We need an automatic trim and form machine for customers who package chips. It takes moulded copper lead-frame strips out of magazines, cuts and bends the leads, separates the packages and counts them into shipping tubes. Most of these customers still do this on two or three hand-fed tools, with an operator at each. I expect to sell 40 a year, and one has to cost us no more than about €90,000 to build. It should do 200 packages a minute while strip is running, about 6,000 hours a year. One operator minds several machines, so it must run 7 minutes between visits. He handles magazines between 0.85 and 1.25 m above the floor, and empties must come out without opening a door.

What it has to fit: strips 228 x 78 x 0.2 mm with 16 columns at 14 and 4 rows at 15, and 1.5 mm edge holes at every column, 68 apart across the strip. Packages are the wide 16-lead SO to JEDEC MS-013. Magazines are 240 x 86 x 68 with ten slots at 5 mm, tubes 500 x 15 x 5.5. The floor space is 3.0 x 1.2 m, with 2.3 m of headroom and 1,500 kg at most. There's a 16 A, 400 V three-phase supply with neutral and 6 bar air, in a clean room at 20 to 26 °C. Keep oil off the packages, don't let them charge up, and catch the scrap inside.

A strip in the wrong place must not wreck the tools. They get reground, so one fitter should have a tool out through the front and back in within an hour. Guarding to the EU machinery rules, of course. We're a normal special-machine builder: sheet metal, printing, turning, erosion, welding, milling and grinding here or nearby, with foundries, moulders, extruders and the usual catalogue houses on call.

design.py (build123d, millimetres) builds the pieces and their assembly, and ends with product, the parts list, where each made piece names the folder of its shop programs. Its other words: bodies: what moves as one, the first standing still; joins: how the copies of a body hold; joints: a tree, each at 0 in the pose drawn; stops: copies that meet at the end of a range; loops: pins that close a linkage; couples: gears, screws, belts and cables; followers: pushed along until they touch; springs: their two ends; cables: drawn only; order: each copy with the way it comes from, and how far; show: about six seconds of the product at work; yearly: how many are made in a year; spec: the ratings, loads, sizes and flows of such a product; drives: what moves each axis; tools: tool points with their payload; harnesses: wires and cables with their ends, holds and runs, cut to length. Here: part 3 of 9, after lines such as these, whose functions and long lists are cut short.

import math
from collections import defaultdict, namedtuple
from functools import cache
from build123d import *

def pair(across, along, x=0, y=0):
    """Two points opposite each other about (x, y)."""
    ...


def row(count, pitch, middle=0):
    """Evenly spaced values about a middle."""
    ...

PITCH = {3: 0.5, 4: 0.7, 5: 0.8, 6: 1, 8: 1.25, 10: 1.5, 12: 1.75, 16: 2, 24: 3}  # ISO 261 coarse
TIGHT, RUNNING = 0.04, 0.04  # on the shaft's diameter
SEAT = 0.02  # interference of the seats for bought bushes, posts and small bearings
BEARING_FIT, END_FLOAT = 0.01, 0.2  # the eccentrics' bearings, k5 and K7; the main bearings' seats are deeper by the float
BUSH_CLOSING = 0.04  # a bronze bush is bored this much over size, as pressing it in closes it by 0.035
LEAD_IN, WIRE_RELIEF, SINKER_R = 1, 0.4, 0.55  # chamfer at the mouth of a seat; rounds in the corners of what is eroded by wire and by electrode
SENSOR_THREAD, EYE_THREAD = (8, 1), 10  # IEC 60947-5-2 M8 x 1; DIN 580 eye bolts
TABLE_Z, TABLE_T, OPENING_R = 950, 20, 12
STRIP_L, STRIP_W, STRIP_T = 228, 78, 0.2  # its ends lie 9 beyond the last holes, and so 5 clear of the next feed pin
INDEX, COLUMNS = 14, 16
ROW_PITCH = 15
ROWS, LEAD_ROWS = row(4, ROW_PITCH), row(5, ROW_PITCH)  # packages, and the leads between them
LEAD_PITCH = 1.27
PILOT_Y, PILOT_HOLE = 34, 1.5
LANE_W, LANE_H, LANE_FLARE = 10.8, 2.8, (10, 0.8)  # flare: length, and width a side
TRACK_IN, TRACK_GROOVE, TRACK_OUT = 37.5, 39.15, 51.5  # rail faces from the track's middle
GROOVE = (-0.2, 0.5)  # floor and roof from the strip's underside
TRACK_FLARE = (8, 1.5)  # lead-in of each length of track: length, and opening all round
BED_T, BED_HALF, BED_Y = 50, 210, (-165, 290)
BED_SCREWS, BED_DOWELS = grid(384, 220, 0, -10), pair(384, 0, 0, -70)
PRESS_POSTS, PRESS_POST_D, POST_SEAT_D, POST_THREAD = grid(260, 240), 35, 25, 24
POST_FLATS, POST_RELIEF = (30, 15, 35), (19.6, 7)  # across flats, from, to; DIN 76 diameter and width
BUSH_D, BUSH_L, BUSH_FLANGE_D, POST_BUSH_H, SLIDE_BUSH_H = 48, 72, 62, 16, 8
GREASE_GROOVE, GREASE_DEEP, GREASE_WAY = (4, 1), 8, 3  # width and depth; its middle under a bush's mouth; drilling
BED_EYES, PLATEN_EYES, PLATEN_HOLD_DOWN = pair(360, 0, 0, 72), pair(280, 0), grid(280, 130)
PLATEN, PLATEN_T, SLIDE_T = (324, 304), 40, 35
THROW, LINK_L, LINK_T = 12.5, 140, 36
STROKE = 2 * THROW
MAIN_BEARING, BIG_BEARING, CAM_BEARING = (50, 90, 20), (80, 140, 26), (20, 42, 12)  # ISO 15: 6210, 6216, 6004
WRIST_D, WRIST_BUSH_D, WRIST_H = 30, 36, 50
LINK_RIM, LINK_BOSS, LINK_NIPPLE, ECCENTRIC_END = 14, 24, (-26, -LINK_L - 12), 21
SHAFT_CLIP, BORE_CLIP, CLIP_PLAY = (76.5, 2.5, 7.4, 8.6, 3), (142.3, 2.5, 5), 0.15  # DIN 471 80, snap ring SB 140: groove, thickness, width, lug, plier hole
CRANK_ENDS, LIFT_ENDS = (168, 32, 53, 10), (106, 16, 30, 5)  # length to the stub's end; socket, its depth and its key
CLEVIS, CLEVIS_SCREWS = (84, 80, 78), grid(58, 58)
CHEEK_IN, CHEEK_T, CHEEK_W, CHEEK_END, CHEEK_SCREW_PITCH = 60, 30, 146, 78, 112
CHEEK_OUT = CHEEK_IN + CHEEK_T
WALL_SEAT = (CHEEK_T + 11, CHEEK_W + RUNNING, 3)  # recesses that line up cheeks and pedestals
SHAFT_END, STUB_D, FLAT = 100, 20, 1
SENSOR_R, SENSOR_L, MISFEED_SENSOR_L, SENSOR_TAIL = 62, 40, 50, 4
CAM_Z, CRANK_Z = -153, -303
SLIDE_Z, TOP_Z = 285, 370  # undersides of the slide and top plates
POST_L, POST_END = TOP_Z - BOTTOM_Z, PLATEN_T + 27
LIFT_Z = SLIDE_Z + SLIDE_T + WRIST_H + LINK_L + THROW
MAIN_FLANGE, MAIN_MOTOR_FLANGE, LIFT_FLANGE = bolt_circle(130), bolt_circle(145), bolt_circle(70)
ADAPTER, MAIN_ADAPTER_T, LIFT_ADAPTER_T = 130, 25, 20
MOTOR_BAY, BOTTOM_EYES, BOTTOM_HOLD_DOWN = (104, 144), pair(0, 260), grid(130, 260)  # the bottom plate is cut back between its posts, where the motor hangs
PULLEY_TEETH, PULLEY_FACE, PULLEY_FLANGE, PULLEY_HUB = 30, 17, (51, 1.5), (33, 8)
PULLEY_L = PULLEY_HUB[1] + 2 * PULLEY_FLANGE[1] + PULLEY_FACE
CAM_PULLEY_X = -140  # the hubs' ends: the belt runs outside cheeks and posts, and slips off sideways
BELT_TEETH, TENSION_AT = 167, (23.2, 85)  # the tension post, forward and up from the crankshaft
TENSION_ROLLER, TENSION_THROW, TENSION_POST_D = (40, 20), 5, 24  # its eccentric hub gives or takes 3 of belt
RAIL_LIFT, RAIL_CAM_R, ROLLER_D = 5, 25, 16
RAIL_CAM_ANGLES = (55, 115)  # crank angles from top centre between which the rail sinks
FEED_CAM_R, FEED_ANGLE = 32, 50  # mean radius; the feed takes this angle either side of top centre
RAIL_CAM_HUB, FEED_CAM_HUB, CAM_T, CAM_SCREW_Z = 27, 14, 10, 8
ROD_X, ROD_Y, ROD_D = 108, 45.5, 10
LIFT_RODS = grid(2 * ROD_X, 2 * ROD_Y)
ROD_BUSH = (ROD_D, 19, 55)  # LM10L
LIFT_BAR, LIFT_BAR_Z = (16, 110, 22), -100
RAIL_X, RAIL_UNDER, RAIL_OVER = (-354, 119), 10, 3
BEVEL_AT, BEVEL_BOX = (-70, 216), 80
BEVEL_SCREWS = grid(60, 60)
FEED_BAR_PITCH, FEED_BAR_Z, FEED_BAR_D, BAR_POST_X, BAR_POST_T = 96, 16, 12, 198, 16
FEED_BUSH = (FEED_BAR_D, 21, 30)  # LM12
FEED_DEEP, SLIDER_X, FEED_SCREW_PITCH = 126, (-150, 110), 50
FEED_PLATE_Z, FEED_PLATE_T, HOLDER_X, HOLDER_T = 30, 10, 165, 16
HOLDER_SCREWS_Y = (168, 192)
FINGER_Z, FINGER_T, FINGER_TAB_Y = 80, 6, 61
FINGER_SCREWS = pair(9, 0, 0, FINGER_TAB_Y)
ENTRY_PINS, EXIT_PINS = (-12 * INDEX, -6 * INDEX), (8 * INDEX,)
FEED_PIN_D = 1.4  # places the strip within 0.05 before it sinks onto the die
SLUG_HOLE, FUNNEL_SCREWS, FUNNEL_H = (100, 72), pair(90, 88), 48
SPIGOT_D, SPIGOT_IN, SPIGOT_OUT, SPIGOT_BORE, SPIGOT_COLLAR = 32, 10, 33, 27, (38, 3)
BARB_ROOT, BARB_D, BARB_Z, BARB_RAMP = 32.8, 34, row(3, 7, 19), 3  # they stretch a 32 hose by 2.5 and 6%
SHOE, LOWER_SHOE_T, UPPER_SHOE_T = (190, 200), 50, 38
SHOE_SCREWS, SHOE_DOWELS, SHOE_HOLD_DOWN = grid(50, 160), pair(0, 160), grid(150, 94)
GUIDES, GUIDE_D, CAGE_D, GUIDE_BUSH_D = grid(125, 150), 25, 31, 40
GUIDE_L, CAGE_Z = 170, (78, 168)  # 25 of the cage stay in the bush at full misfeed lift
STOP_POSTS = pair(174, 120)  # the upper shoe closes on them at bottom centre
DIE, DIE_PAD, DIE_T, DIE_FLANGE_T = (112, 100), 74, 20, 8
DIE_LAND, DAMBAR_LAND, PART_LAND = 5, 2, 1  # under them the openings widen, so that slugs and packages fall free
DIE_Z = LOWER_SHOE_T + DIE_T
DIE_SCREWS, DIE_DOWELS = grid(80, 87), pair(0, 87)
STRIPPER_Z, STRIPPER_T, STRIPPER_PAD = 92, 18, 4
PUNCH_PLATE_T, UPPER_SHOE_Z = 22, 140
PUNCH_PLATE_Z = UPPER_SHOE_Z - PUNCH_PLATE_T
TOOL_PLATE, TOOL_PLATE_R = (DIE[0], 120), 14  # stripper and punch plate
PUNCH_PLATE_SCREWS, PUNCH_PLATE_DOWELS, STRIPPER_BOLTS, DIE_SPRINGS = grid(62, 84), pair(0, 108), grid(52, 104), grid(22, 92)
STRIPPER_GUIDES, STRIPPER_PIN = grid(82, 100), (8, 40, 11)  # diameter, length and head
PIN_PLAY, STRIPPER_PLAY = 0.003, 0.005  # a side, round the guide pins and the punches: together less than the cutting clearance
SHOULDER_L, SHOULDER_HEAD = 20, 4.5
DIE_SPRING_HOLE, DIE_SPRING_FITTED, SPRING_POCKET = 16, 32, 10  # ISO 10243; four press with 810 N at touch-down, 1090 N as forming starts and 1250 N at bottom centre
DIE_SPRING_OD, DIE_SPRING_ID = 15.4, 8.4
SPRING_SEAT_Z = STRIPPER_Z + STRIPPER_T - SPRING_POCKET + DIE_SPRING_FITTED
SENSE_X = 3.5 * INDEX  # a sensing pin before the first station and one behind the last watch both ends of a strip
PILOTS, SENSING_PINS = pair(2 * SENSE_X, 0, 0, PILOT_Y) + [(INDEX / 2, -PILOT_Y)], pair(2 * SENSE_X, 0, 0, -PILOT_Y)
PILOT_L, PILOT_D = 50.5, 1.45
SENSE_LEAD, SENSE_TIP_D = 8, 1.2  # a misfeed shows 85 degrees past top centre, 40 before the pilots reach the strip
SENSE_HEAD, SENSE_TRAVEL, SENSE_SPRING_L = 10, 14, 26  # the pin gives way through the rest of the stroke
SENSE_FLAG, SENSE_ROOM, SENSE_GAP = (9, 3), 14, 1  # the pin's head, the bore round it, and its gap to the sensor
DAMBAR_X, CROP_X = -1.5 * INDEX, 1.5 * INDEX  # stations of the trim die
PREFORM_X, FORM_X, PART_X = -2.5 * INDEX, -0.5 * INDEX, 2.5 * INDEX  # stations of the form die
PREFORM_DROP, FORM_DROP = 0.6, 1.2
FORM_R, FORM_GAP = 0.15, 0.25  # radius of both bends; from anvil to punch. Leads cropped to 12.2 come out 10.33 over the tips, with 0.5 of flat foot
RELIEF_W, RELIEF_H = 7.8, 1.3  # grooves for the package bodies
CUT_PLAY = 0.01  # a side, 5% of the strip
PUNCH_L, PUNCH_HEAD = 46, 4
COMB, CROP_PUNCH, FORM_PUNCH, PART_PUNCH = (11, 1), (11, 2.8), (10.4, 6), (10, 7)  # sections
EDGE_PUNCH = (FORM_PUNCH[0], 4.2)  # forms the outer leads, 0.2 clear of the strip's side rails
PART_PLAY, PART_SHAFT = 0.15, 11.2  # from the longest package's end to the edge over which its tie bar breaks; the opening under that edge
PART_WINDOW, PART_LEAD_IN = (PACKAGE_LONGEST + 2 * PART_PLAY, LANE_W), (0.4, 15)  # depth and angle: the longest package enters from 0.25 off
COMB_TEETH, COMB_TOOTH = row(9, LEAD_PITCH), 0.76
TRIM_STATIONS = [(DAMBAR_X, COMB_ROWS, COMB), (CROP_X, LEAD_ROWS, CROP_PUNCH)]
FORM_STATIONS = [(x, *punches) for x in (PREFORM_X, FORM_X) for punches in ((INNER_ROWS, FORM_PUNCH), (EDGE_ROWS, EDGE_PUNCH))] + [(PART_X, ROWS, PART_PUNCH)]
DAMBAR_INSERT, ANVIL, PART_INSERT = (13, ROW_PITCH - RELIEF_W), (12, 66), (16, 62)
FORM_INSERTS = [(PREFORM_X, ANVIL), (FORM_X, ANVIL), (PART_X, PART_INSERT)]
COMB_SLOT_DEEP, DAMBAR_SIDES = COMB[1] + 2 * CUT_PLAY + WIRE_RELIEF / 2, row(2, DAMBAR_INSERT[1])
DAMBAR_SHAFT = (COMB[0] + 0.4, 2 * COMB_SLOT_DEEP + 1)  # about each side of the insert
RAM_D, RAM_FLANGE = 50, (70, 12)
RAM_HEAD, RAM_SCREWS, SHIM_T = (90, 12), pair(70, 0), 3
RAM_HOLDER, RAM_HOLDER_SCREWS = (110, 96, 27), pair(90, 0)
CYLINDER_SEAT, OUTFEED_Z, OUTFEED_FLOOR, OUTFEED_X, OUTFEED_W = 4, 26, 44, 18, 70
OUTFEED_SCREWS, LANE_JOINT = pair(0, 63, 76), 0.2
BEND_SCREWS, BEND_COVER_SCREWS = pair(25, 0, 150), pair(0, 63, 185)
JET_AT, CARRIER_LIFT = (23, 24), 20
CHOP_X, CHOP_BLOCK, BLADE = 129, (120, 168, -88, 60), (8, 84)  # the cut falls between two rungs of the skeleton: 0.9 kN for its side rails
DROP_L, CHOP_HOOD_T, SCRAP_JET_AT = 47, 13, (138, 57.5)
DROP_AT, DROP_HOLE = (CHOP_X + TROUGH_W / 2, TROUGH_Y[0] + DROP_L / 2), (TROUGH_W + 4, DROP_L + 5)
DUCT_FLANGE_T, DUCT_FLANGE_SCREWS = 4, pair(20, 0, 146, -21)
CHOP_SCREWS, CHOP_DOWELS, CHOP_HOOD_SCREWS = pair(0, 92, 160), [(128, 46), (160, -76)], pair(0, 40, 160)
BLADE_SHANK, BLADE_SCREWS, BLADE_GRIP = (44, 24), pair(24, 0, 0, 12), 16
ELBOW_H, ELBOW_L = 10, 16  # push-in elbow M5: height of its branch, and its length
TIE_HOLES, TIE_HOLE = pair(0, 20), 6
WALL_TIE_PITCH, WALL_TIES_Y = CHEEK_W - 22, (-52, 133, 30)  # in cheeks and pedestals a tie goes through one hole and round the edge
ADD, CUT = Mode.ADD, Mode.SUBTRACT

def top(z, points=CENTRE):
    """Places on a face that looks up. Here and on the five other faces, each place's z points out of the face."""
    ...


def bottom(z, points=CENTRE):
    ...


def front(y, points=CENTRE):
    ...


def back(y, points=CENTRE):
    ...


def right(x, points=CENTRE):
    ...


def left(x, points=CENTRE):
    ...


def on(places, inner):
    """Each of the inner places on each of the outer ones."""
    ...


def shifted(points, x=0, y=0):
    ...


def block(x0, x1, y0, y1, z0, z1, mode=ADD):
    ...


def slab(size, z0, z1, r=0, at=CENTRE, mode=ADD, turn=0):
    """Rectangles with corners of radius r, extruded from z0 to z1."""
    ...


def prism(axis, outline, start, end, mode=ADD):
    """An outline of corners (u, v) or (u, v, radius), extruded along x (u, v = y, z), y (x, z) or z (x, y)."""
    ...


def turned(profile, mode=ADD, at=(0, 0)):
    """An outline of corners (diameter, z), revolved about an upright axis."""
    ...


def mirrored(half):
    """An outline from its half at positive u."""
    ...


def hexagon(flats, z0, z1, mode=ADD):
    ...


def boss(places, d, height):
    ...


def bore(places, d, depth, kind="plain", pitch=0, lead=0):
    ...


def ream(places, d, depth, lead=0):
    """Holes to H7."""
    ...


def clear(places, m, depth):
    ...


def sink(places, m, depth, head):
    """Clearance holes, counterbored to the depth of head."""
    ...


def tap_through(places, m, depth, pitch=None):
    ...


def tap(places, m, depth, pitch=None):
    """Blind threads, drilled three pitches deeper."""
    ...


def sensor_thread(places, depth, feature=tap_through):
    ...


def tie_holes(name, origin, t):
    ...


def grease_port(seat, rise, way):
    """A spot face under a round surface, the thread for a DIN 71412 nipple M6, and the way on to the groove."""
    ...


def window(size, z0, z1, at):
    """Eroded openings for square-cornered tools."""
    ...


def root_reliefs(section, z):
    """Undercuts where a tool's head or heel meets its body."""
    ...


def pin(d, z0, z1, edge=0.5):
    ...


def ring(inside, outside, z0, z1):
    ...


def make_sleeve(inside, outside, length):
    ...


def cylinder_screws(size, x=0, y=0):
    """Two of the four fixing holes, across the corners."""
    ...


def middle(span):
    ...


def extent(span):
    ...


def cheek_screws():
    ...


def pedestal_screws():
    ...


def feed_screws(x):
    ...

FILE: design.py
def make_press_bed():
    with BuildPart() as bed:
        slab((2 * BED_HALF, extent(BED_Y)), -BED_T, 0, 8, [(0, middle(BED_Y))])
        slab(SLUG_HOLE, -BED_T, 0, 11, mode=CUT)
        slab(WALL_SEAT, -BED_T, WALL_SEAT[2] - BED_T, 5.5, pair(CHEEK_IN + CHEEK_OUT, 0), CUT)
        ream(top(0, PRESS_POSTS), BUSH_D, BED_T, LEAD_IN)
        ream(top(0, LIFT_RODS), ROD_BUSH[1] - SEAT, BED_T, LEAD_IN)
        bore(top(0, [BEVEL_AT]), STUB_D + 4, BED_T)
        slab(DROP_HOLE, -BED_T, 0, 11, [DROP_AT], CUT)
        bore(top(0, [(SCRAP_JET_AT[0], CHOP_BLOCK[3] + ELBOW_H)]), 10, BED_T)  # for the scrap jet's tube
        sink(top(0, BED_SCREWS), 10, BED_T, 11)
        sink(top(0, cheek_screws()), 12, BED_T, 13)
        sink(top(0, shifted(BEVEL_SCREWS, *BEVEL_AT)), 6, BED_T, 11)
        sink(bottom(-BED_T, BEND_SCREWS), 6, BED_T, 11)
        tap(top(0, CHOP_SCREWS) + bottom(-BED_T, DUCT_FLANGE_SCREWS), 6, 18)
        ream(top(0, CHOP_DOWELS), 8, 15)
        ream(top(0, BED_DOWELS), 8, BED_T)
        tap(top(0, SHOE_SCREWS), 10, 20)
        ream(top(0, SHOE_DOWELS), 8, 15)
        tap(top(0, BED_EYES), EYE_THREAD, 20)
        tap(top(0, feed_screws(-BAR_POST_X) + feed_screws(BAR_POST_X)), 6, 14)
        tap(bottom(-BED_T, FUNNEL_SCREWS), 5, 15)
    return bed.part


def grease_span(middle):
    return row(2, GREASE_GROOVE[0], middle)


def guide_bush(high):
    """Its flange stands on z = 0."""
    seat, hole = BUSH_D + TIGHT, PRESS_POST_D + BUSH_CLOSING
    turned([(hole, 0.5 - BUSH_L), (hole + 1, -BUSH_L), (seat - 1, -BUSH_L), (seat, 2 - BUSH_L), (seat, 0), (BUSH_FLANGE_D, 0), (BUSH_FLANGE_D, high - 0.5),
            (BUSH_FLANGE_D - 1, high), (hole + 4, high), (hole, high - 2)])
    low, upper = grease_span(high - GREASE_DEEP)
    turned([(0, low), (PRESS_POST_D + 2 * GREASE_GROOVE[1], low), (PRESS_POST_D + 2 * GREASE_GROOVE[1], upper), (0, upper)], CUT)


def post_bush_nipple():
    return front(1 - BUSH_FLANGE_D / 2, [(0, POST_BUSH_H - GREASE_DEEP)])


def make_post_bush():
    with BuildPart() as bush:
        guide_bush(POST_BUSH_H)
        grease_port(post_bush_nipple(), 1, 13)
    return bush.part


def make_slide_bush():
    """It moves only after a misfeed; its groove is packed with grease for life."""
    with BuildPart() as bush:
        guide_bush(SLIDE_BUSH_H)
    return bush.part


def post_relief():
    """From the post's shoulder."""
    return PLATEN_T - 10, PLATEN_T - 10 + POST_RELIEF[1]


def make_press_post():
    (start, stop), d, (flats, low, high) = post_relief(), PRESS_POST_D - RUNNING, POST_FLATS

    def end(seat):
        return [(d, -0.5), (d - 1, 0), (seat, 0), (seat, start - 1.5), (POST_THREAD, start), (POST_RELIEF[0], start), (POST_RELIEF[0], stop), (POST_THREAD, stop),
                (POST_THREAD, POST_END - 2), (POST_THREAD - 4, POST_END), (0, POST_END)]

    with BuildPart() as post:
        turned([(size, -z) for size, z in end(POST_SEAT_D + TIGHT)[::-1]] + [(size, POST_L + z) for size, z in end(POST_SEAT_D - RUNNING)])
        slab((d, d), low, high, at=pair(0, flats + d), mode=CUT)  # for the spanner
    return post.part


def platen(t, hole, from_above=True, eyes=PLATEN_EYES, hold_down=PLATEN_HOLD_DOWN):
    slab(PLATEN, 0, t, 20)
    ream(top(t, PRESS_POSTS) if from_above else bottom(0, PRESS_POSTS), hole, t, LEAD_IN)
    tap(top(t, eyes), EYE_THREAD, 20)
    clear(top(t, hold_down), 6, t)


def make_bottom_plate():
    with BuildPart() as plate:
        platen(PLATEN_T, POST_SEAT_D, eyes=BOTTOM_EYES, hold_down=BOTTOM_HOLD_DOWN)
        slab(MOTOR_BAY, 0, PLATEN_T, OPENING_R, pair(PLATEN[0], 0), CUT)
        sink(bottom(0, CLEVIS_SCREWS), 10, PLATEN_T, 16)
    return plate.part


def make_slide_plate():
    with BuildPart() as plate:
        platen(SLIDE_T, BUSH_D)
        sink(bottom(0, CLEVIS_SCREWS), 10, SLIDE_T, 11)
        tap(bottom(0, RAM_SCREWS), 8, 18)
    return plate.part


def make_top_plate():
    with BuildPart() as plate:
        platen(PLATEN_T, POST_SEAT_D, from_above=False)
        slab(WALL_SEAT, PLATEN_T - WALL_SEAT[2], PLATEN_T, 5.5, pair(0, CHEEK_IN + CHEEK_OUT), CUT, 90)
        slab((130, 96), 0, PLATEN_T, 11, mode=CUT)  # for the link
        sink(bottom(0, pedestal_screws()), 16, PLATEN_T, 17)
        tie_holes("Top plate", top(PLATEN_T), PLATEN_T)
    return plate.part


def bearing_wall(reach, sensors):
    """A wall round a main bearing at the origin, with its inner face on z = 0 and its foot at y = reach."""
    end = -math.copysign(CHEEK_END, reach)
    prism("z", mirrored([(CHEEK_W / 2, reach), (CHEEK_W / 2, end, 20)]), 0, CHEEK_T)
    ream(bottom(0), MAIN_BEARING[1] - BEARING_FIT, MAIN_BEARING[2] + END_FLOAT, LEAD_IN)
    ream(bottom(0), MAIN_BEARING[1] - 10, CHEEK_T)
    tap(top(CHEEK_T, MAIN_FLANGE), 8, 18)
    sensor_thread(top(CHEEK_T, [(0, y) for y in sensors]), CHEEK_T)
    bore(top(CHEEK_T, pair(WALL_TIE_PITCH, 0, 0, WALL_TIES_Y[0])), TIE_HOLE, CHEEK_T)


def make_crank_cheek():
    reach, cam = WALL_SEAT[2] - BED_T - CRANK_Z, top(CHEEK_T, [(0, CAM_Z - CRANK_Z)])
    with BuildPart() as cheek:
        bearing_wall(reach, [-SENSOR_R])
        ream(cam, CAM_BEARING[1] - SEAT, CAM_BEARING[2], LEAD_IN)
        bore(cam, CAM_BEARING[1] - 6, CHEEK_T)
        bore(top(CHEEK_T, pair(WALL_TIE_PITCH, 0, 0, WALL_TIES_Y[1])), TIE_HOLE, CHEEK_T)
        tap(top(CHEEK_T, [TENSION_AT]), 10, 20)
        tap(back(reach, pair(CHEEK_SCREW_PITCH, 0, 0, CHEEK_T / 2)), 12, 30)
    return cheek.part


def make_lift_pedestal():
    reach = TOP_Z + PLATEN_T - WALL_SEAT[2] - LIFT_Z
    with BuildPart() as pedestal:
        bearing_wall(reach, [-SENSOR_R, SENSOR_R])
        bore(top(CHEEK_T, pair(WALL_TIE_PITCH, 0, 0, WALL_TIES_Y[2])), TIE_HOLE, CHEEK_T)
        tap(front(reach, pair(CHEEK_SCREW_PITCH, 0, 0, CHEEK_T / 2)), 16, 34)
    return pedestal.part


def journal_profile(stub):
    journal, seat = MAIN_BEARING[0] + BEARING_FIT, CHEEK_IN + MAIN_BEARING[2]
    return [(0, -stub), (STUB_D - 3, -stub), (STUB_D, 1.5 - stub), (STUB_D, -seat), (journal - 2, -seat), (journal, 1 - seat), (journal, -CHEEK_IN), (journal + 4, -CHEEK_IN),
            (journal + 4, CHEEK_IN), (journal, CHEEK_IN), (journal, SHAFT_END - 1), (journal - 2, SHAFT_END), (0, SHAFT_END)]


def clip_groove(clip):
    """Beside the big end bearing."""
    return BIG_BEARING[2] / 2, BIG_BEARING[2] / 2 + clip[1] + CLIP_PLAY


def eccentric_profile():
    seat, shoulder, (half, beyond) = BIG_BEARING[0] + BEARING_FIT, BIG_BEARING[0] + 10, clip_groove(SHAFT_CLIP)
    return [(0, -half - 4), (shoulder, -half - 4), (shoulder, -half), (seat, -half), (seat, half), (SHAFT_CLIP[0], half), (SHAFT_CLIP[0], beyond), (seat, beyond),
            (seat, ECCENTRIC_END - 1.5), (seat - 0.8, ECCENTRIC_END), (0, ECCENTRIC_END)]


def keyway(socket, key):
    """DIN 6885, toward +y."""
    return mirrored([(key / 2, 0), (key / 2, socket / 2 + 0.33 * key)])


def eccentric_shaft(stub, socket, deep, key):
    """Along z, with the throw toward +y. The gearbox's keyed shaft slides into the upper end, H7/h6; the stub below has a flat."""
    turned(eccentric_profile(), at=(0, THROW))
    for z, side in ((eccentric_profile()[0][1], -1), (ECCENTRIC_END, 1)):
        half = [corner for corner in journal_profile(stub) if side * corner[1] > 0][::side]
        turned([(0, z), (half[0][0], z)] + half)
    ream(top(SHAFT_END), socket, deep, 0.5)
    prism("z", keyway(socket, key), SHAFT_END - deep, SHAFT_END, CUT)
    block(-STUB_D, STUB_D, STUB_D / 2 - FLAT, STUB_D, -stub, -CHEEK_OUT, CUT)


def make_crankshaft():
    with BuildPart() as shaft:
        eccentric_shaft(*CRANK_ENDS)
    return shaft.part


def make_lift_shaft():
    with BuildPart() as shaft:
        eccentric_shaft(*LIFT_ENDS)
    return shaft.part


def link_nipple():
    return left(LINK_NIPPLE[0], [(LINK_NIPPLE[1], 0)])


def link_groove():
    low, high = clip_groove(BORE_CLIP)
    return [(BIG_BEARING[1] - 2, low), (BORE_CLIP[0], low), (BORE_CLIP[0], high), (BIG_BEARING[1] - 2, high)]


def link_eye():
    seat, shoulder = BIG_BEARING[1] - BEARING_FIT, BIG_BEARING[1] - 12
    return [(shoulder, -LINK_T / 2), (shoulder, -BIG_BEARING[2] / 2), (seat, -BIG_BEARING[2] / 2), (seat, LINK_BOSS - LEAD_IN), (seat + 2 * LEAD_IN, LINK_BOSS)]


def make_link():
    big, small = BIG_BEARING[1] / 2 + LINK_RIM, WRIST_BUSH_D / 2 + LINK_RIM
    lean = math.asin((big - small) / LINK_L)
    with BuildPart() as link:
        with BuildSketch(Plane.XY.offset(-LINK_T / 2)):
            a, b, c, d = mirrored([(small * math.cos(lean), -LINK_L - small * math.sin(lean)), (big * math.cos(lean), -big * math.sin(lean))])
            with BuildLine():
                Line(a, b)
                ThreePointArc(b, (0, big), c)
                Line(c, d)
                ThreePointArc(d, (0, -LINK_L - small), a)
            make_face()
        extrude(amount=LINK_T)
        boss(top(0), 2 * big - 4, LINK_BOSS)
        turned([(0, -LINK_T / 2), *link_eye(), (0, LINK_BOSS)], CUT)
        turned(link_groove(), CUT)
        ream(top(LINK_T / 2, [(0, -LINK_L)]), WRIST_BUSH_D, LINK_T, LEAD_IN)
        grease_port(link_nipple(), 6, 19)
    return link.part


def make_link_bush():
    seat, half, (_, edge) = WRIST_BUSH_D + TIGHT, LINK_T / 2, grease_span(0)
    upper = [(seat - 2 * GREASE_GROOVE[1], edge), (seat, edge), (seat, half - 1.5), (seat - 1, half), (WRIST_D + 1, half), (WRIST_D + BUSH_CLOSING, half - 0.5)]
    with BuildPart() as bush:
        turned(upper + [(d, -z) for d, z in upper[::-1]])
        bore(left(-seat / 2), GREASE_WAY, seat / 2)
    return bush.part


def wrist_screw_x():
    return (CLEVIS[0] + LINK_T + 1) / 4


def make_clevis():
    width, deep, high = CLEVIS
    with BuildPart() as clevis:
        prism("x", mirrored([(deep / 2, 0), (deep / 2, high, 20)]), -width / 2, width / 2)
        slab((LINK_T + 1, deep), 14, high, mode=CUT)
        ream(right(width / 2, [(0, WRIST_H)]), WRIST_D, width, LEAD_IN)
        tap(bottom(0, CLEVIS_SCREWS), 10, 20)
        tap_through(top(high, [(wrist_screw_x(), 0)]), 6, high - WRIST_H)
    return clevis.part


def wrist_flat():
    return row(2, 10, wrist_screw_x())


def make_wrist_pin():
    with BuildPart() as wrist:
        pin(WRIST_D - RUNNING, -CLEVIS[0] / 2, CLEVIS[0] / 2, 1)
        block(-WRIST_D, WRIST_D, WRIST_D / 2 - FLAT, WRIST_D, *wrist_flat(), CUT)
    return wrist.part


def make_press_adapter():
    with BuildPart() as plate:
        slab((ADAPTER, ADAPTER), 0, MAIN_ADAPTER_T, 12)
        boss(bottom(0), MAIN_BEARING[1] - 10 - RUNNING, 5)  # centres in the cheek
        ream(top(MAIN_ADAPTER_T), 110, 13, LEAD_IN)
        bore(top(MAIN_ADAPTER_T), 60, MAIN_ADAPTER_T + 5)
        clear(top(MAIN_ADAPTER_T, MAIN_FLANGE), 8, MAIN_ADAPTER_T)
    return plate.part


def make_lift_adapter():
    with BuildPart() as plate:
        slab((ADAPTER, ADAPTER), 0, LIFT_ADAPTER_T, 12)
        boss(bottom(0), MAIN_BEARING[1] - 10 - RUNNING, 5)  # centres in the pedestal
        ream(bottom(-5), 50, LIFT_ADAPTER_T + 5)
        bore(bottom(-5), 54, 17)
        sink(top(LIFT_ADAPTER_T, MAIN_FLANGE), 8, LIFT_ADAPTER_T, 9)
        tap(top(LIFT_ADAPTER_T, LIFT_FLANGE), 5, 12)
    return plate.part


def make_home_flag():
    with BuildPart() as flag:
        boss(top(0), 34, 3)
        prism("z", mirrored([(8, 0), (8, -SENSOR_R - 6, 2)]), 0, 3)
        fillet(flag.edges().filter_by(Axis.Z).filter_by_position(Axis.Y, -16, -14), 6.5)
        boss(top(0), 34, 12)
        ream(top(12), STUB_D, 12)
        tap_through(back(17, [(0, 7)]), 5, 17)
    return flag.part


def ram_length():
    return SLIDE_Z - SHIM_T - UPPER_SHOE_Z - UPPER_SHOE_T


def make_ram():
    """Two screws free it from below. The upper die then lifts off its posts and leaves through the door."""
    length, (foot, foot_t), (head, head_t) = ram_length(), RAM_FLANGE, RAM_HEAD
    with BuildPart() as ram:
        turned([(0, 0), (foot - 1, 0), (foot, 0.5), (foot, foot_t), (RAM_D, foot_t), (RAM_D, length), (0, length)])
        pin(head, length - head_t, length)
        clear(top(length, RAM_SCREWS), 8, head_t)
    return ram.part


def make_ram_shim():
    """Ground at try-out, so that the die closes on its stop posts with the play of the drive taken up and 0.03 to spare."""
    with BuildPart() as shim:
        boss(top(0), RAM_HEAD[0], SHIM_T)
        clear(top(SHIM_T, RAM_SCREWS), 8, SHIM_T)
    return shim.part


def make_ram_holder():
    """Its stepped slot opens to the rear, so that it slides over the ram's foot."""
    width, deep, high = RAM_HOLDER
    with BuildPart() as holder:
        prism("y", mirrored([(width / 2, 0), (width / 2, high - 3), (width / 2 - 3, high)]), -deep / 2, deep / 2)
        for d, depth in ((RAM_FLANGE[0] + 1, RAM_FLANGE[1]), (RAM_D + 1, high)):
            with BuildSketch():
                SlotCenterPoint((0, deep / 2), (0, 0), d)
            extrude(amount=depth, mode=CUT)
        sink(top(high, RAM_HOLDER_SCREWS), 6, high, 7)
    return holder.part


# ---------------------------------------------------------------- Strip feed: cams lift the rails and rock the feed plate
def cam_shaft_flats():
    """They time cams and pulleys."""
    hub = PULLEY_HUB[1] / 2
    return [row(2, 10, z) for z in (CAM_PULLEY_X - hub, -CHEEK_OUT - CAM_SCREW_Z, CHEEK_OUT + CAM_SCREW_Z)]


def make_cam_shaft():
    with BuildPart() as shaft:
        pin(STUB_D, CAM_PULLEY_X - PULLEY_L, CHEEK_OUT + RAIL_CAM_HUB + CAM_T + 1, 1)
        for span in cam_shaft_flats():
            block(-STUB_D, STUB_D, STUB_D / 2 - FLAT, STUB_D, *span, CUT)
    return shaft.part


def tension_post_length():
    return PULLEY_HUB[1] - CAM_PULLEY_X - CHEEK_OUT


def make_tension_post():
    length = tension_post_length()
    with BuildPart() as post:
        turned([*threaded_stud(10, 18), (TENSION_POST_D, 0), (TENSION_POST_D, length - 0.5), (TENSION_POST_D - 1, length), (0, length)])
        tap(top(length), 8, 16)
        bore(front(-TENSION_POST_D / 2, [(0, 20)]), 6, TENSION_POST_D)  # for a tommy bar
    return post.part

def plate_cam(hub, stages):
    """A cam for a roller, on a hub. Stages are (angle, radius); between unlike radii the roller moves harmonically."""

    def flank(a0, r0, a1, r1, share):
        angle = math.radians(a0 + (a1 - a0) * share)
        reach = r0 + (r1 - r0) * (1 - math.cos(math.pi * share)) / 2 + ROLLER_D / 2
        lean = math.atan2((r1 - r0) * math.pi * math.sin(math.pi * share) / (2 * math.radians(a1 - a0)), reach)
        return reach * math.cos(angle) - ROLLER_D / 2 * math.cos(angle - lean), reach * math.sin(angle) - ROLLER_D / 2 * math.sin(angle - lean)

    with BuildSketch(Plane.XY.offset(hub)) as outline:
        with BuildLine():
            for start, end in zip(stages, stages[1:] + [(stages[0][0] + 360, stages[0][1])]):
                if start[1] == end[1]:
                    ThreePointArc(*[flank(*start, *end, k / 2) for k in range(3)])
                else:
                    Spline(*[flank(*start, *end, k / 12) for k in range(13)])
        make_face()
    extrude(outline.sketch, amount=CAM_T)
    turned([(0, 0), (26, 0), (32, 3), (32, hub), (0, hub)])
    ream(bottom(0), STUB_D, hub + CAM_T)
    tap_through(back(16, [(0, CAM_SCREW_Z)]), 5, 16)


def make_rail_cam():
    (high, low), raised = RAIL_CAM_ANGLES, RAIL_CAM_R + RAIL_LIFT
    with BuildPart() as cam:
        plate_cam(RAIL_CAM_HUB, [(90 - high, raised), (90 + high, raised), (90 + low, RAIL_CAM_R), (450 - low, RAIL_CAM_R)])
    return cam.part


def make_feed_cam():
    near, far = FEED_CAM_R - INDEX / 2, FEED_CAM_R + INDEX / 2
    with BuildPart() as cam:
        plate_cam(FEED_CAM_HUB, [(-FEED_ANGLE, far), (FEED_ANGLE, near), (180 - FEED_ANGLE, near), (180 + FEED_ANGLE, far)])
    return cam.part


def lift_roller_z():
    return CAM_Z + RAIL_CAM_R + RAIL_LIFT + ROLLER_D / 2 - LIFT_BAR_Z


def make_lift_bar():
    width, _, high = LIFT_BAR
    with BuildPart() as bar:
        slab(LIFT_BAR, -high, 0)
        sink(bottom(-high, pair(0, 2 * ROD_Y)), 5, high, 6)
        tap_through(right(width / 2, [(0, lift_roller_z())]), 6, width)
    return bar.part


def make_lift_rod():
    length = DIE_Z + RAIL_LIFT - RAIL_UNDER - LIFT_BAR_Z
    with BuildPart() as rod:
        pin(ROD_D - RUNNING, 0, length)
        tap(bottom(0), 5, 17)
        tap(top(length), 4, 10)
    return rod.part


def make_rail_spring():
    return make_sleeve(11.6, 14, -ROD_BUSH[2] - LIFT_BAR_Z)


def track_flare(start, floor=GROOVE[0]):
    """A funnel that leads the strip into the groove, sideways and in height."""
    length, opening = TRACK_FLARE
    mouths = []
    for x, more in ((start, 2 * opening), (start + length, 0)):
        with BuildSketch(Plane.YZ.offset(x)) as mouth:
            with Locations((0, (floor + GROOVE[1]) / 2)):
                Rectangle(2 * TRACK_GROOVE + more, GROOVE[1] - floor + more)
        mouths.append(mouth.sketch)
    loft(mouths, ruled=True, mode=CUT)


def strip_rail(side):
    """One side of the track, with the strip's underside on z = 0. The groove flares where the strip enters."""
    start, end = RAIL_X
    block(start, end, side * TRACK_IN, side * TRACK_OUT, -RAIL_UNDER, RAIL_OVER)
    block(start, end, -TRACK_GROOVE, TRACK_GROOVE, *GROOVE, CUT)
    track_flare(start)
    sink(top(RAIL_OVER, pair(2 * ROD_X, 0, 0, side * ROD_Y)), 4, RAIL_UNDER + RAIL_OVER, 4.5)


def make_front_strip_rail():
    with BuildPart() as rail:
        strip_rail(-1)
    return rail.part


def make_rear_strip_rail():
    with BuildPart() as rail:
        strip_rail(1)
    return rail.part


def make_feed_bar_post():
    with BuildPart() as post:
        slab((BAR_POST_T, FEED_DEEP), 0, FEED_PLATE_Z)
        ream(right(BAR_POST_T / 2, pair(FEED_BAR_PITCH, 0, 0, FEED_BAR_Z)), FEED_BAR_D, BAR_POST_T)
        sink(top(FEED_PLATE_Z, pair(0, FEED_SCREW_PITCH)), 6, FEED_PLATE_Z, 10)
        tap_through(top(FEED_PLATE_Z, [(0, -FEED_BAR_PITCH / 2)]), 5, FEED_PLATE_Z - FEED_BAR_Z)  # each post locks one bar
    return post.part


def make_feed_bar():
    with BuildPart() as bar:
        pin(FEED_BAR_D - RUNNING, -BAR_POST_X - BAR_POST_T / 2, BAR_POST_X + BAR_POST_T / 2)
    return bar.part


def make_feed_slider():
    with BuildPart() as slider:
        slab((FEED_BUSH[2], FEED_DEEP), 2 - FEED_BAR_Z, FEED_PLATE_Z - FEED_BAR_Z)
        ream(right(FEED_BUSH[2] / 2, pair(FEED_BAR_PITCH, 0)), FEED_BUSH[1] - SEAT, FEED_BUSH[2])
        tap(top(FEED_PLATE_Z - FEED_BAR_Z, pair(0, FEED_SCREW_PITCH)), 6, 14)
    return slider.part


def feed_spring_span():
    return SLIDER_X[1] + FEED_BUSH[2] / 2, BAR_POST_X - BAR_POST_T / 2


def make_feed_spring():
    return make_sleeve(13.6, 16, extent(feed_spring_span()))


def feed_roller_at():
    return BEVEL_AT[0] + FEED_CAM_R + ROLLER_D / 2, BEVEL_AT[1]


def feed_stops():
    """Dowels under the feed plate that meet the bar posts half a millimetre beyond the cam's throw."""
    return pair(2 * (BAR_POST_X - BAR_POST_T / 2 - INDEX / 2 - 2.5), 0, 0, BEVEL_AT[1])


def make_feed_plate():
    origin = top(FEED_PLATE_T, [(0, -BEVEL_AT[1])])
    with BuildPart() as plate:
        slab((374, FEED_DEEP), 0, FEED_PLATE_T, 4)
        clear(on(origin, top(0, feed_screws(SLIDER_X[0]) + feed_screws(SLIDER_X[1]))), 6, FEED_PLATE_T)
        tap_through(on(origin, top(0, [feed_roller_at()])), 6, FEED_PLATE_T)
        tap_through(on(origin, top(0, [(x, y) for x in (-HOLDER_X, HOLDER_X) for y in HOLDER_SCREWS_Y])), 5, FEED_PLATE_T)
        ream(on(origin, top(0, feed_stops())), 4, FEED_PLATE_T)
    return plate.part


def make_finger_holder():
    """Stands on the feed plate at z = 0 and reaches forward past the press post."""
    under = FINGER_Z + FINGER_T - FEED_PLATE_Z - FEED_PLATE_T
    with BuildPart() as holder:
        prism("x", [(142, 0), (200, 0), (200, 12), (160, 12, 3.5), (160, under + 10, 8), (FINGER_TAB_Y - 5, under + 10), (FINGER_TAB_Y - 5, under), (142, under, 6.5)], -HOLDER_T / 2, HOLDER_T / 2)
        clear(top(12, [(0, y) for y in HOLDER_SCREWS_Y]), 5, 12)
        clear(top(under + 10, FINGER_SCREWS), 3, 10)
    return holder.part


def finger_holes(holder, pins):
    tap_through(top(FINGER_T, shifted(FINGER_SCREWS, holder)), 3, FINGER_T)
    ream(top(FINGER_T, [(x, PILOT_Y) for x in pins]), 2, FINGER_T)


def make_entry_finger():
    start, end, near, far, tab = -HOLDER_X - 10, ENTRY_PINS[-1] + 5, PILOT_Y - 4, PILOT_Y + 8, FINGER_TAB_Y + 5
    with BuildPart() as finger:
        prism("z", [(start, near), (end, near), (end, far), (10 - HOLDER_X, far, 4), (10 - HOLDER_X, tab), (start, tab)], 0, FINGER_T)
        finger_holes(-HOLDER_X, ENTRY_PINS)
    return finger.part


def make_exit_finger():
    x, near, tab = EXIT_PINS[0], PILOT_Y - 4, FINGER_TAB_Y
    with BuildPart() as finger:
        prism("z", [(x - 5, near), (x + 5, near), (x + 5, tab - 5, 4), (HOLDER_X + 10, tab - 5), (HOLDER_X + 10, tab + 5), (x - 5, tab + 5, 6)], 0, FINGER_T)
        finger_holes(HOLDER_X, EXIT_PINS)
    return finger.part


def make_feed_pin():
    with BuildPart() as feed_pin:
        turned([(0, -6.5), (0.6, -6.5), (FEED_PIN_D, -5.6), (FEED_PIN_D, -3), (2.02, -2), (2.02, FINGER_T), (0, FINGER_T)])
    return feed_pin.part


def make_scrap_funnel():
    with BuildPart() as funnel:
        slab((114, 104), -FUNNEL_H, 0, 6)
        slab(SLUG_HOLE, 6 - FUNNEL_H, 0, 11, mode=CUT)
        ream(front(-52, [(0, -FUNNEL_H / 2)]), SPIGOT_D, 20, LEAD_IN)
        sink(bottom(-FUNNEL_H, FUNNEL_SCREWS), 5, FUNNEL_H, 30)
    return funnel.part


def hose_barbs(start):
    """The outline of a hose's seat, from its shoulder over the barbs to the mouth of the bore."""
    teeth = [corner for z in BARB_Z for corner in ((BARB_ROOT, z), (BARB_D, z), (BARB_D, z + 1), (BARB_ROOT, z + 1 + BARB_RAMP))]
    return [(BARB_ROOT, start), *teeth[:-1], (SPIGOT_D - 2, SPIGOT_OUT), (SPIGOT_BORE, SPIGOT_OUT)]


def make_hose_spigot():
    d, (collar, high) = SPIGOT_D + TIGHT, SPIGOT_COLLAR
    with BuildPart() as spigot:
        turned([(SPIGOT_BORE, -SPIGOT_IN), (d - 1, -SPIGOT_IN), (d, 1 - SPIGOT_IN), (d, 0), (collar, 0), (collar, high), *hose_barbs(high)])
    return spigot.part


# ---------------------------------------------------------------- Dies; each piece has its underside on z = 0, punches their head
def lower_shoe():
    slab(SHOE, 0, LOWER_SHOE_T, 6)
    clear(top(LOWER_SHOE_T, SHOE_HOLD_DOWN), 6, LOWER_SHOE_T)
    ream(top(LOWER_SHOE_T, GUIDES), GUIDE_D - SEAT, LOWER_SHOE_T, LEAD_IN)
    sink(top(LOWER_SHOE_T, SHOE_SCREWS), 10, LOWER_SHOE_T, 11)
    ream(top(LOWER_SHOE_T, SHOE_DOWELS), 8, LOWER_SHOE_T)
    tap(top(LOWER_SHOE_T, STOP_POSTS), 6, 12)
    tap(top(LOWER_SHOE_T, DIE_SCREWS), 5, 12)
    ream(top(LOWER_SHOE_T, DIE_DOWELS), 4, 8)


def make_trim_lower_shoe():
    with BuildPart() as shoe:
        lower_shoe()
        slab((DAMBAR_INSERT[0], 78), 0, LOWER_SHOE_T, 6.4, [(DAMBAR_X, 0), (CROP_X, 0)], CUT)  # slugs fall through
    return shoe.part


def make_form_lower_shoe():
    floor = 2 * CYLINDER_SEAT
    with BuildPart() as shoe:
        lower_shoe()
        slab((SHOE[0], OUTFEED_W + 0.2), OUTFEED_Z, LOWER_SHOE_T, 6.5, [(OUTFEED_X - 7 + SHOE[0] / 2, 0)], CUT)  # for the outfeed
        slab((36, 66), floor, OUTFEED_Z, 6.5, [(PART_X - 1, 0)], CUT)  # for the carrier
        slab((78, 38), 0, CYLINDER_SEAT, 6.5, [(PART_X - 20, 0)], CUT)  # for its cylinder and air tube
        bore(top(floor, [(PART_X, 0), JET_AT]), 10, floor)
        clear(top(floor, cylinder_screws(16, PART_X)), 4, floor)
        tap(top(OUTFEED_Z, OUTFEED_SCREWS), 3, 9)
    return shoe.part


def sense_level():
    """The sensor sees the pin's head while the pin is down, and loses it after 2 of rise; the spring stays above it."""
    return SENSE_HEAD - SENSE_FLAG[1] + 1


def misfeed_sensors(x):
    """On their axes, this far either side of the upper shoe's middle."""
    return left(-x, [(-PILOT_Y, sense_level())]) + right(x, [(-PILOT_Y, sense_level())])


def make_upper_shoe():
    with BuildPart() as shoe:
        slab(SHOE, 0, UPPER_SHOE_T, 6)
        clear(top(UPPER_SHOE_T, SHOE_HOLD_DOWN), 6, UPPER_SHOE_T)
        prism("y", mirrored([(28, 6, 3.5), (28, UPPER_SHOE_T - 6, 3.5)]), -SHOE[1] / 2, 2 - SHOE[1] / 2, CUT)  # recess for the die's tag
        ream(top(UPPER_SHOE_T, GUIDES), GUIDE_BUSH_D - SEAT, UPPER_SHOE_T, LEAD_IN)
        sink(top(UPPER_SHOE_T, PUNCH_PLATE_SCREWS), 6, UPPER_SHOE_T, 10)
        tap(top(UPPER_SHOE_T, RAM_HOLDER_SCREWS), 6, 12)
        ream(bottom(0, PUNCH_PLATE_DOWELS), 4, 8)
        tap(right(SHOE[0] / 2, BLADE_SCREWS), 8, 14)
        bore(bottom(0, SENSING_PINS), SENSE_ROOM, SENSE_HEAD + SENSE_TRAVEL, "flat")  # for the sensing pins, their springs and their sensors
        bore(bottom(0, SENSING_PINS), 4.2, SENSE_HEAD + SENSE_SPRING_L, "flat")
        bore(misfeed_sensors(SHOE[0] / 2), 8.5, 20)
        sensor_thread(misfeed_sensors(SHOE[0] / 2), SHOE[0] / 2 - SENSE_X - 4, tap)
    return shoe.part


def make_guide_post():
    with BuildPart() as post:
        pin(GUIDE_D, 0, GUIDE_L, 1.5)
    return post.part


def make_ball_cage():
    with BuildPart() as cage:
        ring(GUIDE_D, CAGE_D, *CAGE_Z)  # its balls are preloaded between post and bush
        ring(GUIDE_D + 1, CAGE_D - 2, LOWER_SHOE_T, CAGE_Z[0])  # the set's spring, which carries the cage
    return cage.part


def make_guide_bush():
    with BuildPart() as bush:
        ring(CAGE_D, GUIDE_BUSH_D, -PUNCH_PLATE_T, UPPER_SHOE_T)
    return bush.part


def stud_relief(m):
    """Span and diameter of the undercut behind a thread that points down from z = 0."""
    return (-2 * PITCH[m], 0), m - 1.4 * PITCH[m]


def threaded_stud(m, length):
    (start, _), root = stud_relief(m)
    return [(0, -length), (root, -length), (m, (m - root) / 2 - length), (m, start), (root, start), (root, 0)]


def make_stop_post():
    """Hardened and ground in pairs, they set the shut height: the form punches stop one lead's thickness over the anvils."""
    height = UPPER_SHOE_Z - STROKE - LOWER_SHOE_T
    with BuildPart() as post:
        turned([*threaded_stud(6, 10), (14, 0), (14, height - 0.5), (13, height), (0, height)])
        bore(front(-7, [(0, 12)]), 4, 14)  # for a tommy bar
    return post.part


def package_grooves(z0, z1):
    slab((DIE[0], RELIEF_W), z0, z1, at=[(0, y) for y in ROWS], mode=CUT)


def punch_windows(stations, t, play):
    for x, rows, (length, width) in stations:
        window((length + play, width + play), 0, t, [(x, y) for y in rows])


def die_plate():
    slab(DIE, 0, DIE_FLANGE_T)
    slab((DIE[0], DIE_PAD), DIE_FLANGE_T, DIE_T)
    sink(top(DIE_FLANGE_T, DIE_SCREWS), 5, DIE_FLANGE_T, 5)
    ream(top(DIE_FLANGE_T, DIE_DOWELS), 4, DIE_FLANGE_T)
    ream(top(DIE_T, PILOTS + SENSING_PINS), 1.6, DIE_LAND)
    bore(bottom(0, PILOTS + SENSING_PINS), 3, DIE_T - DIE_LAND, "flat")


def trim_die_blank():
    die_plate()
    package_grooves(DIE_T - RELIEF_H, DIE_T)
    slab((CROP_PUNCH[0] + 5, 7), 0, DIE_T - DIE_LAND, 3.4, [(CROP_X, y) for y in LEAD_ROWS], CUT)
    insert_seats([(DAMBAR_X, DAMBAR_INSERT)])


def make_trim_die_plate():
    with BuildPart() as plate:
        trim_die_blank()
        window(DAMBAR_INSERT, 0, DIE_T, [(DAMBAR_X, y) for y in LEAD_ROWS])
        punch_windows(TRIM_STATIONS[1:], DIE_T, 2 * CUT_PLAY)
    return plate.part


def insert_seats(inserts):
    """Recesses underneath for the inserts' heels."""
    for x, (length, _) in inserts:
        slab((length + 5, 72), 0, PUNCH_HEAD, 3.5, [(x, 0)], CUT)


def insert_blank(size):
    """A die insert whose heel is caught between plate and shoe."""
    slab(size, 0, DIE_T)
    slab((size[0] + 4, size[1]), 0, PUNCH_HEAD)
    root_reliefs(size, PUNCH_HEAD)


def form_die_blank():
    die_plate()
    slab((DIE[0], 64), DIE_T - RELIEF_H, DIE_T, mode=CUT)
    insert_seats(FORM_INSERTS)


def make_form_die_plate():
    with BuildPart() as plate:
        form_die_blank()
        for x, size in FORM_INSERTS:
            window(size, 0, DIE_T, [(x, 0)])
    return plate.part


def make_dambar_insert():
    """Stands between two rows of packages, with a row of slots for each. Under a short land each row opens into one shaft."""
    with BuildPart() as insert:
        insert_blank(DAMBAR_INSERT)
        slab((COMB_TOOTH + 2 * CUT_PLAY, 2 * COMB_SLOT_DEEP), 0, DIE_T, WIRE_RELIEF / 2, at=[(x, y) for x in COMB_TEETH for y in DAMBAR_SIDES], mode=CUT)
        slab(DAMBAR_SHAFT, 0, DIE_T - DAMBAR_LAND, SINKER_R, at=[(0, y) for y in DAMBAR_SIDES], mode=CUT)
    return insert.part


def anvil(drop):
    """Ridges carry the leads' shoulders; the feet are bent over their rounded edges, down onto the lands between."""
    half, rail, land = FORM_PUNCH[1] / 2 + FORM_GAP, LEAD_ROWS[-1] + CROP_PUNCH[1] / 2, DIE_T - drop
    edge = ROW_PITCH / 2 - half
    ridges = [corner for y in ROWS for corner in ((y - edge, land), (y - edge, DIE_T, FORM_R), (y + edge, DIE_T, FORM_R), (y + edge, land))]
    insert_blank(ANVIL)
    prism("x", [(-rail, DIE_T + 1), (-rail, land), *ridges, (rail, land), (rail, DIE_T + 1)], -ANVIL[0] / 2, ANVIL[0] / 2, CUT)
    package_grooves(DIE_T - RELIEF_H, DIE_T)


def make_preform_anvil():
    with BuildPart() as insert:
        anvil(PREFORM_DROP)
    return insert.part


def make_form_anvil():
    with BuildPart() as insert:
        anvil(FORM_DROP)
    return insert.part


def make_separation_insert():
    windows, (deep, angle) = [(0, y) for y in ROWS], PART_LEAD_IN
    with BuildPart() as insert:
        insert_blank(PART_INSERT)
        slab(PART_WINDOW, 0, DIE_T, SINKER_R, windows, CUT)
        slab((PART_SHAFT, LANE_W), 0, DIE_T - PART_LAND, SINKER_R, windows, CUT)
        with BuildSketch(Plane.XY.offset(DIE_T - deep)):
            with Locations(*windows):
                RectangleRounded(*PART_WINDOW, SINKER_R)
        extrude(amount=deep, taper=-angle, mode=CUT)
    return insert.part


def stripper_blank():
    slab((DIE[0], DIE_PAD), 0, STRIPPER_PAD)
    slab(TOOL_PLATE, STRIPPER_PAD, STRIPPER_T, TOOL_PLATE_R)
    package_grooves(0, RELIEF_H)
    ream(top(STRIPPER_T, PILOTS + SENSING_PINS), 3, STRIPPER_T)
    ream(top(STRIPPER_T, STRIPPER_GUIDES), STRIPPER_PIN[0], STRIPPER_T - STRIPPER_PAD)
    bore(top(STRIPPER_T, DIE_SPRINGS), DIE_SPRING_HOLE, SPRING_POCKET, "flat")
    tap_through(top(STRIPPER_T, STRIPPER_BOLTS), 5, STRIPPER_T - STRIPPER_PAD)


def make_trim_stripper():
    with BuildPart() as plate:
        stripper_blank()
        punch_windows(TRIM_STATIONS, STRIPPER_T, 2 * STRIPPER_PLAY)
    return plate.part


def make_form_stripper():
    with BuildPart() as plate:
        stripper_blank()
        punch_windows(FORM_STATIONS, STRIPPER_T, 2 * STRIPPER_PLAY)
    return plate.part


def stripper_bolt_seat():
    """Depth of the shoulder screws' seats in the punch plate."""
    return UPPER_SHOE_Z - STRIPPER_Z - STRIPPER_T - SHOULDER_L


def punch_plate_blank(stations):
    t = PUNCH_PLATE_T
    slab(TOOL_PLATE, 0, t, TOOL_PLATE_R)
    slab((17, 72), t - PUNCH_HEAD, t, 3.5, sorted({(x, 0) for x, _, _ in stations}), CUT)  # for the punches' heads
    ream(top(t, PILOTS + SENSING_PINS), 3, t)
    bore(top(t, PILOTS + SENSING_PINS), 5.2, PUNCH_HEAD)
    ream(top(t, STRIPPER_GUIDES), STRIPPER_PIN[0], t)
    bore(top(t, STRIPPER_GUIDES), STRIPPER_PIN[2] + 0.5, PUNCH_HEAD)
    clear(top(t, STRIPPER_BOLTS), 6, t)  # the bolts only hold the stripper up
    bore(top(t, STRIPPER_BOLTS), 10.5, stripper_bolt_seat())
    bore(bottom(0, DIE_SPRINGS), DIE_SPRING_HOLE, SPRING_SEAT_Z - PUNCH_PLATE_Z, "flat")
    ream(top(t, PUNCH_PLATE_DOWELS), 4, t)
    tap_through(top(t, PUNCH_PLATE_SCREWS), 6, t)


def make_trim_punch_plate():
    with BuildPart() as plate:
        punch_plate_blank(TRIM_STATIONS)
        punch_windows(TRIM_STATIONS, PUNCH_PLATE_T, 0)
    return plate.part


def make_form_punch_plate():
    with BuildPart() as plate:
        punch_plate_blank(FORM_STATIONS)
        punch_windows(FORM_STATIONS, PUNCH_PLATE_T, 0)
    return plate.part


def punch_blank(section, length):
    slab(section, -length, 0)
    slab((section[0] + 4, section[1]), -PUNCH_HEAD, 0)
    root_reliefs(section, -PUNCH_HEAD)


def make_comb_punch():
    with BuildPart() as punch:
        punch_blank(COMB, PUNCH_L)
        slab((LEAD_PITCH - COMB_TOOTH, COMB[1]), -PUNCH_L, 4 - PUNCH_L, at=[(x, 0) for x in row(len(COMB_TEETH) + 1, LEAD_PITCH)], mode=CUT)
    return punch.part


def make_lead_punch():
    with BuildPart() as punch:
        punch_blank(CROP_PUNCH, PUNCH_L)
    return punch.part


def form_punch_length(drop):
    return UPPER_SHOE_Z - STROKE - DIE_Z - STRIP_T + drop


def preform_punch(section):
    with BuildPart() as punch:
        punch_blank(section, form_punch_length(PREFORM_DROP))
        chamfer(punch.edges().filter_by(Axis.X).group_by(Axis.Z)[0], PREFORM_DROP)
    return punch.part


def make_preform_punch():
    return preform_punch(FORM_PUNCH)


def make_edge_preform_punch():
    return preform_punch(EDGE_PUNCH)


def form_punch(section):
    with BuildPart() as punch:
        punch_blank(section, form_punch_length(FORM_DROP))
        fillet(punch.edges().filter_by(Axis.X).group_by(Axis.Z)[0], FORM_R)
    return punch.part


def make_form_punch():
    return form_punch(FORM_PUNCH)


def make_edge_form_punch():
    return form_punch(EDGE_PUNCH)


def make_separation_punch():
    """Pushes the package 2.25 down, right through the insert's land; it drops onto the carrier, which waits 2.7 lower."""
    with BuildPart() as punch:
        punch_blank(PART_PUNCH, PUNCH_L)
    return punch.part


def pilot_outline(length, tip):
    """From the point to the top of the collar, which lies on z = 0."""
    shank = 3 - RUNNING
    return [(0, -length), (0.5, -length), (tip, 1.5 - length), (tip, -44), (shank, -43), (shank, -PUNCH_HEAD), (5, -PUNCH_HEAD), (5, 0)]


def make_pilot():
    with BuildPart() as pilot_pin:
        turned([*pilot_outline(PILOT_L, PILOT_D), (0, 0)])
    return pilot_pin.part


def make_sensing_pin():
    flag, under = SENSE_FLAG[0], SENSE_HEAD - SENSE_FLAG[1]
    with BuildPart() as sensing_pin:
        turned([*pilot_outline(PILOT_L + SENSE_LEAD, SENSE_TIP_D), (5, under), (flag, under), (flag, SENSE_HEAD), (0, SENSE_HEAD)])
    return sensing_pin.part


def make_sensing_spring():
    return make_sleeve(3.2, 4, SENSE_SPRING_L)


def make_die_spring():
    coils = int(DIE_SPRING_FITTED / (0.22 * DIE_SPRING_HOLE))
    with BuildPart() as spring:
        Cylinder(DIE_SPRING_OD / 2, DIE_SPRING_FITTED, align=(Align.CENTER, Align.CENTER, Align.MIN))
        Cylinder(DIE_SPRING_ID / 2, DIE_SPRING_FITTED, align=(Align.CENTER, Align.CENTER, Align.MIN), mode=Mode.SUBTRACT)
        with BuildSketch(Plane.XZ):
            with Locations(*[(DIE_SPRING_OD / 2, DIE_SPRING_FITTED * k / coils) for k in range(1, coils)]):
                Rectangle(0.3 * (DIE_SPRING_OD - DIE_SPRING_ID), 0.35 * DIE_SPRING_FITTED / coils)
        revolve(axis=Axis.Z, mode=Mode.SUBTRACT)
    return spring.part


def make_stripper_guide_pin():
    """Tight in the punch plate; the stripper slides on its lower half."""
    d, length, head = STRIPPER_PIN
    seat, guide = d + BEARING_FIT, d - 2 * PIN_PLAY
    with BuildPart() as guide_pin:
        turned([(0, -length), (guide - 1, -length), (guide, 1 - length), (guide, 1 - PUNCH_PLATE_T), (seat, 1 - PUNCH_PLATE_T), (seat, -PUNCH_HEAD), (head, -PUNCH_HEAD), (head, 0), (0, 0)])
    return guide_pin.part


def make_shoulder_screw(d, length, m, thread):
    with BuildPart() as screw:
        turned([(0, -length - thread), (m, -length - thread), (m, -length), (d - RUNNING, -length), (d - RUNNING, 0), (d + 4, 0), (d + 4, SHOULDER_HEAD), (0, SHOULDER_HEAD)])
        hexagon(3, 2, SHOULDER_HEAD, CUT)
    return screw.part
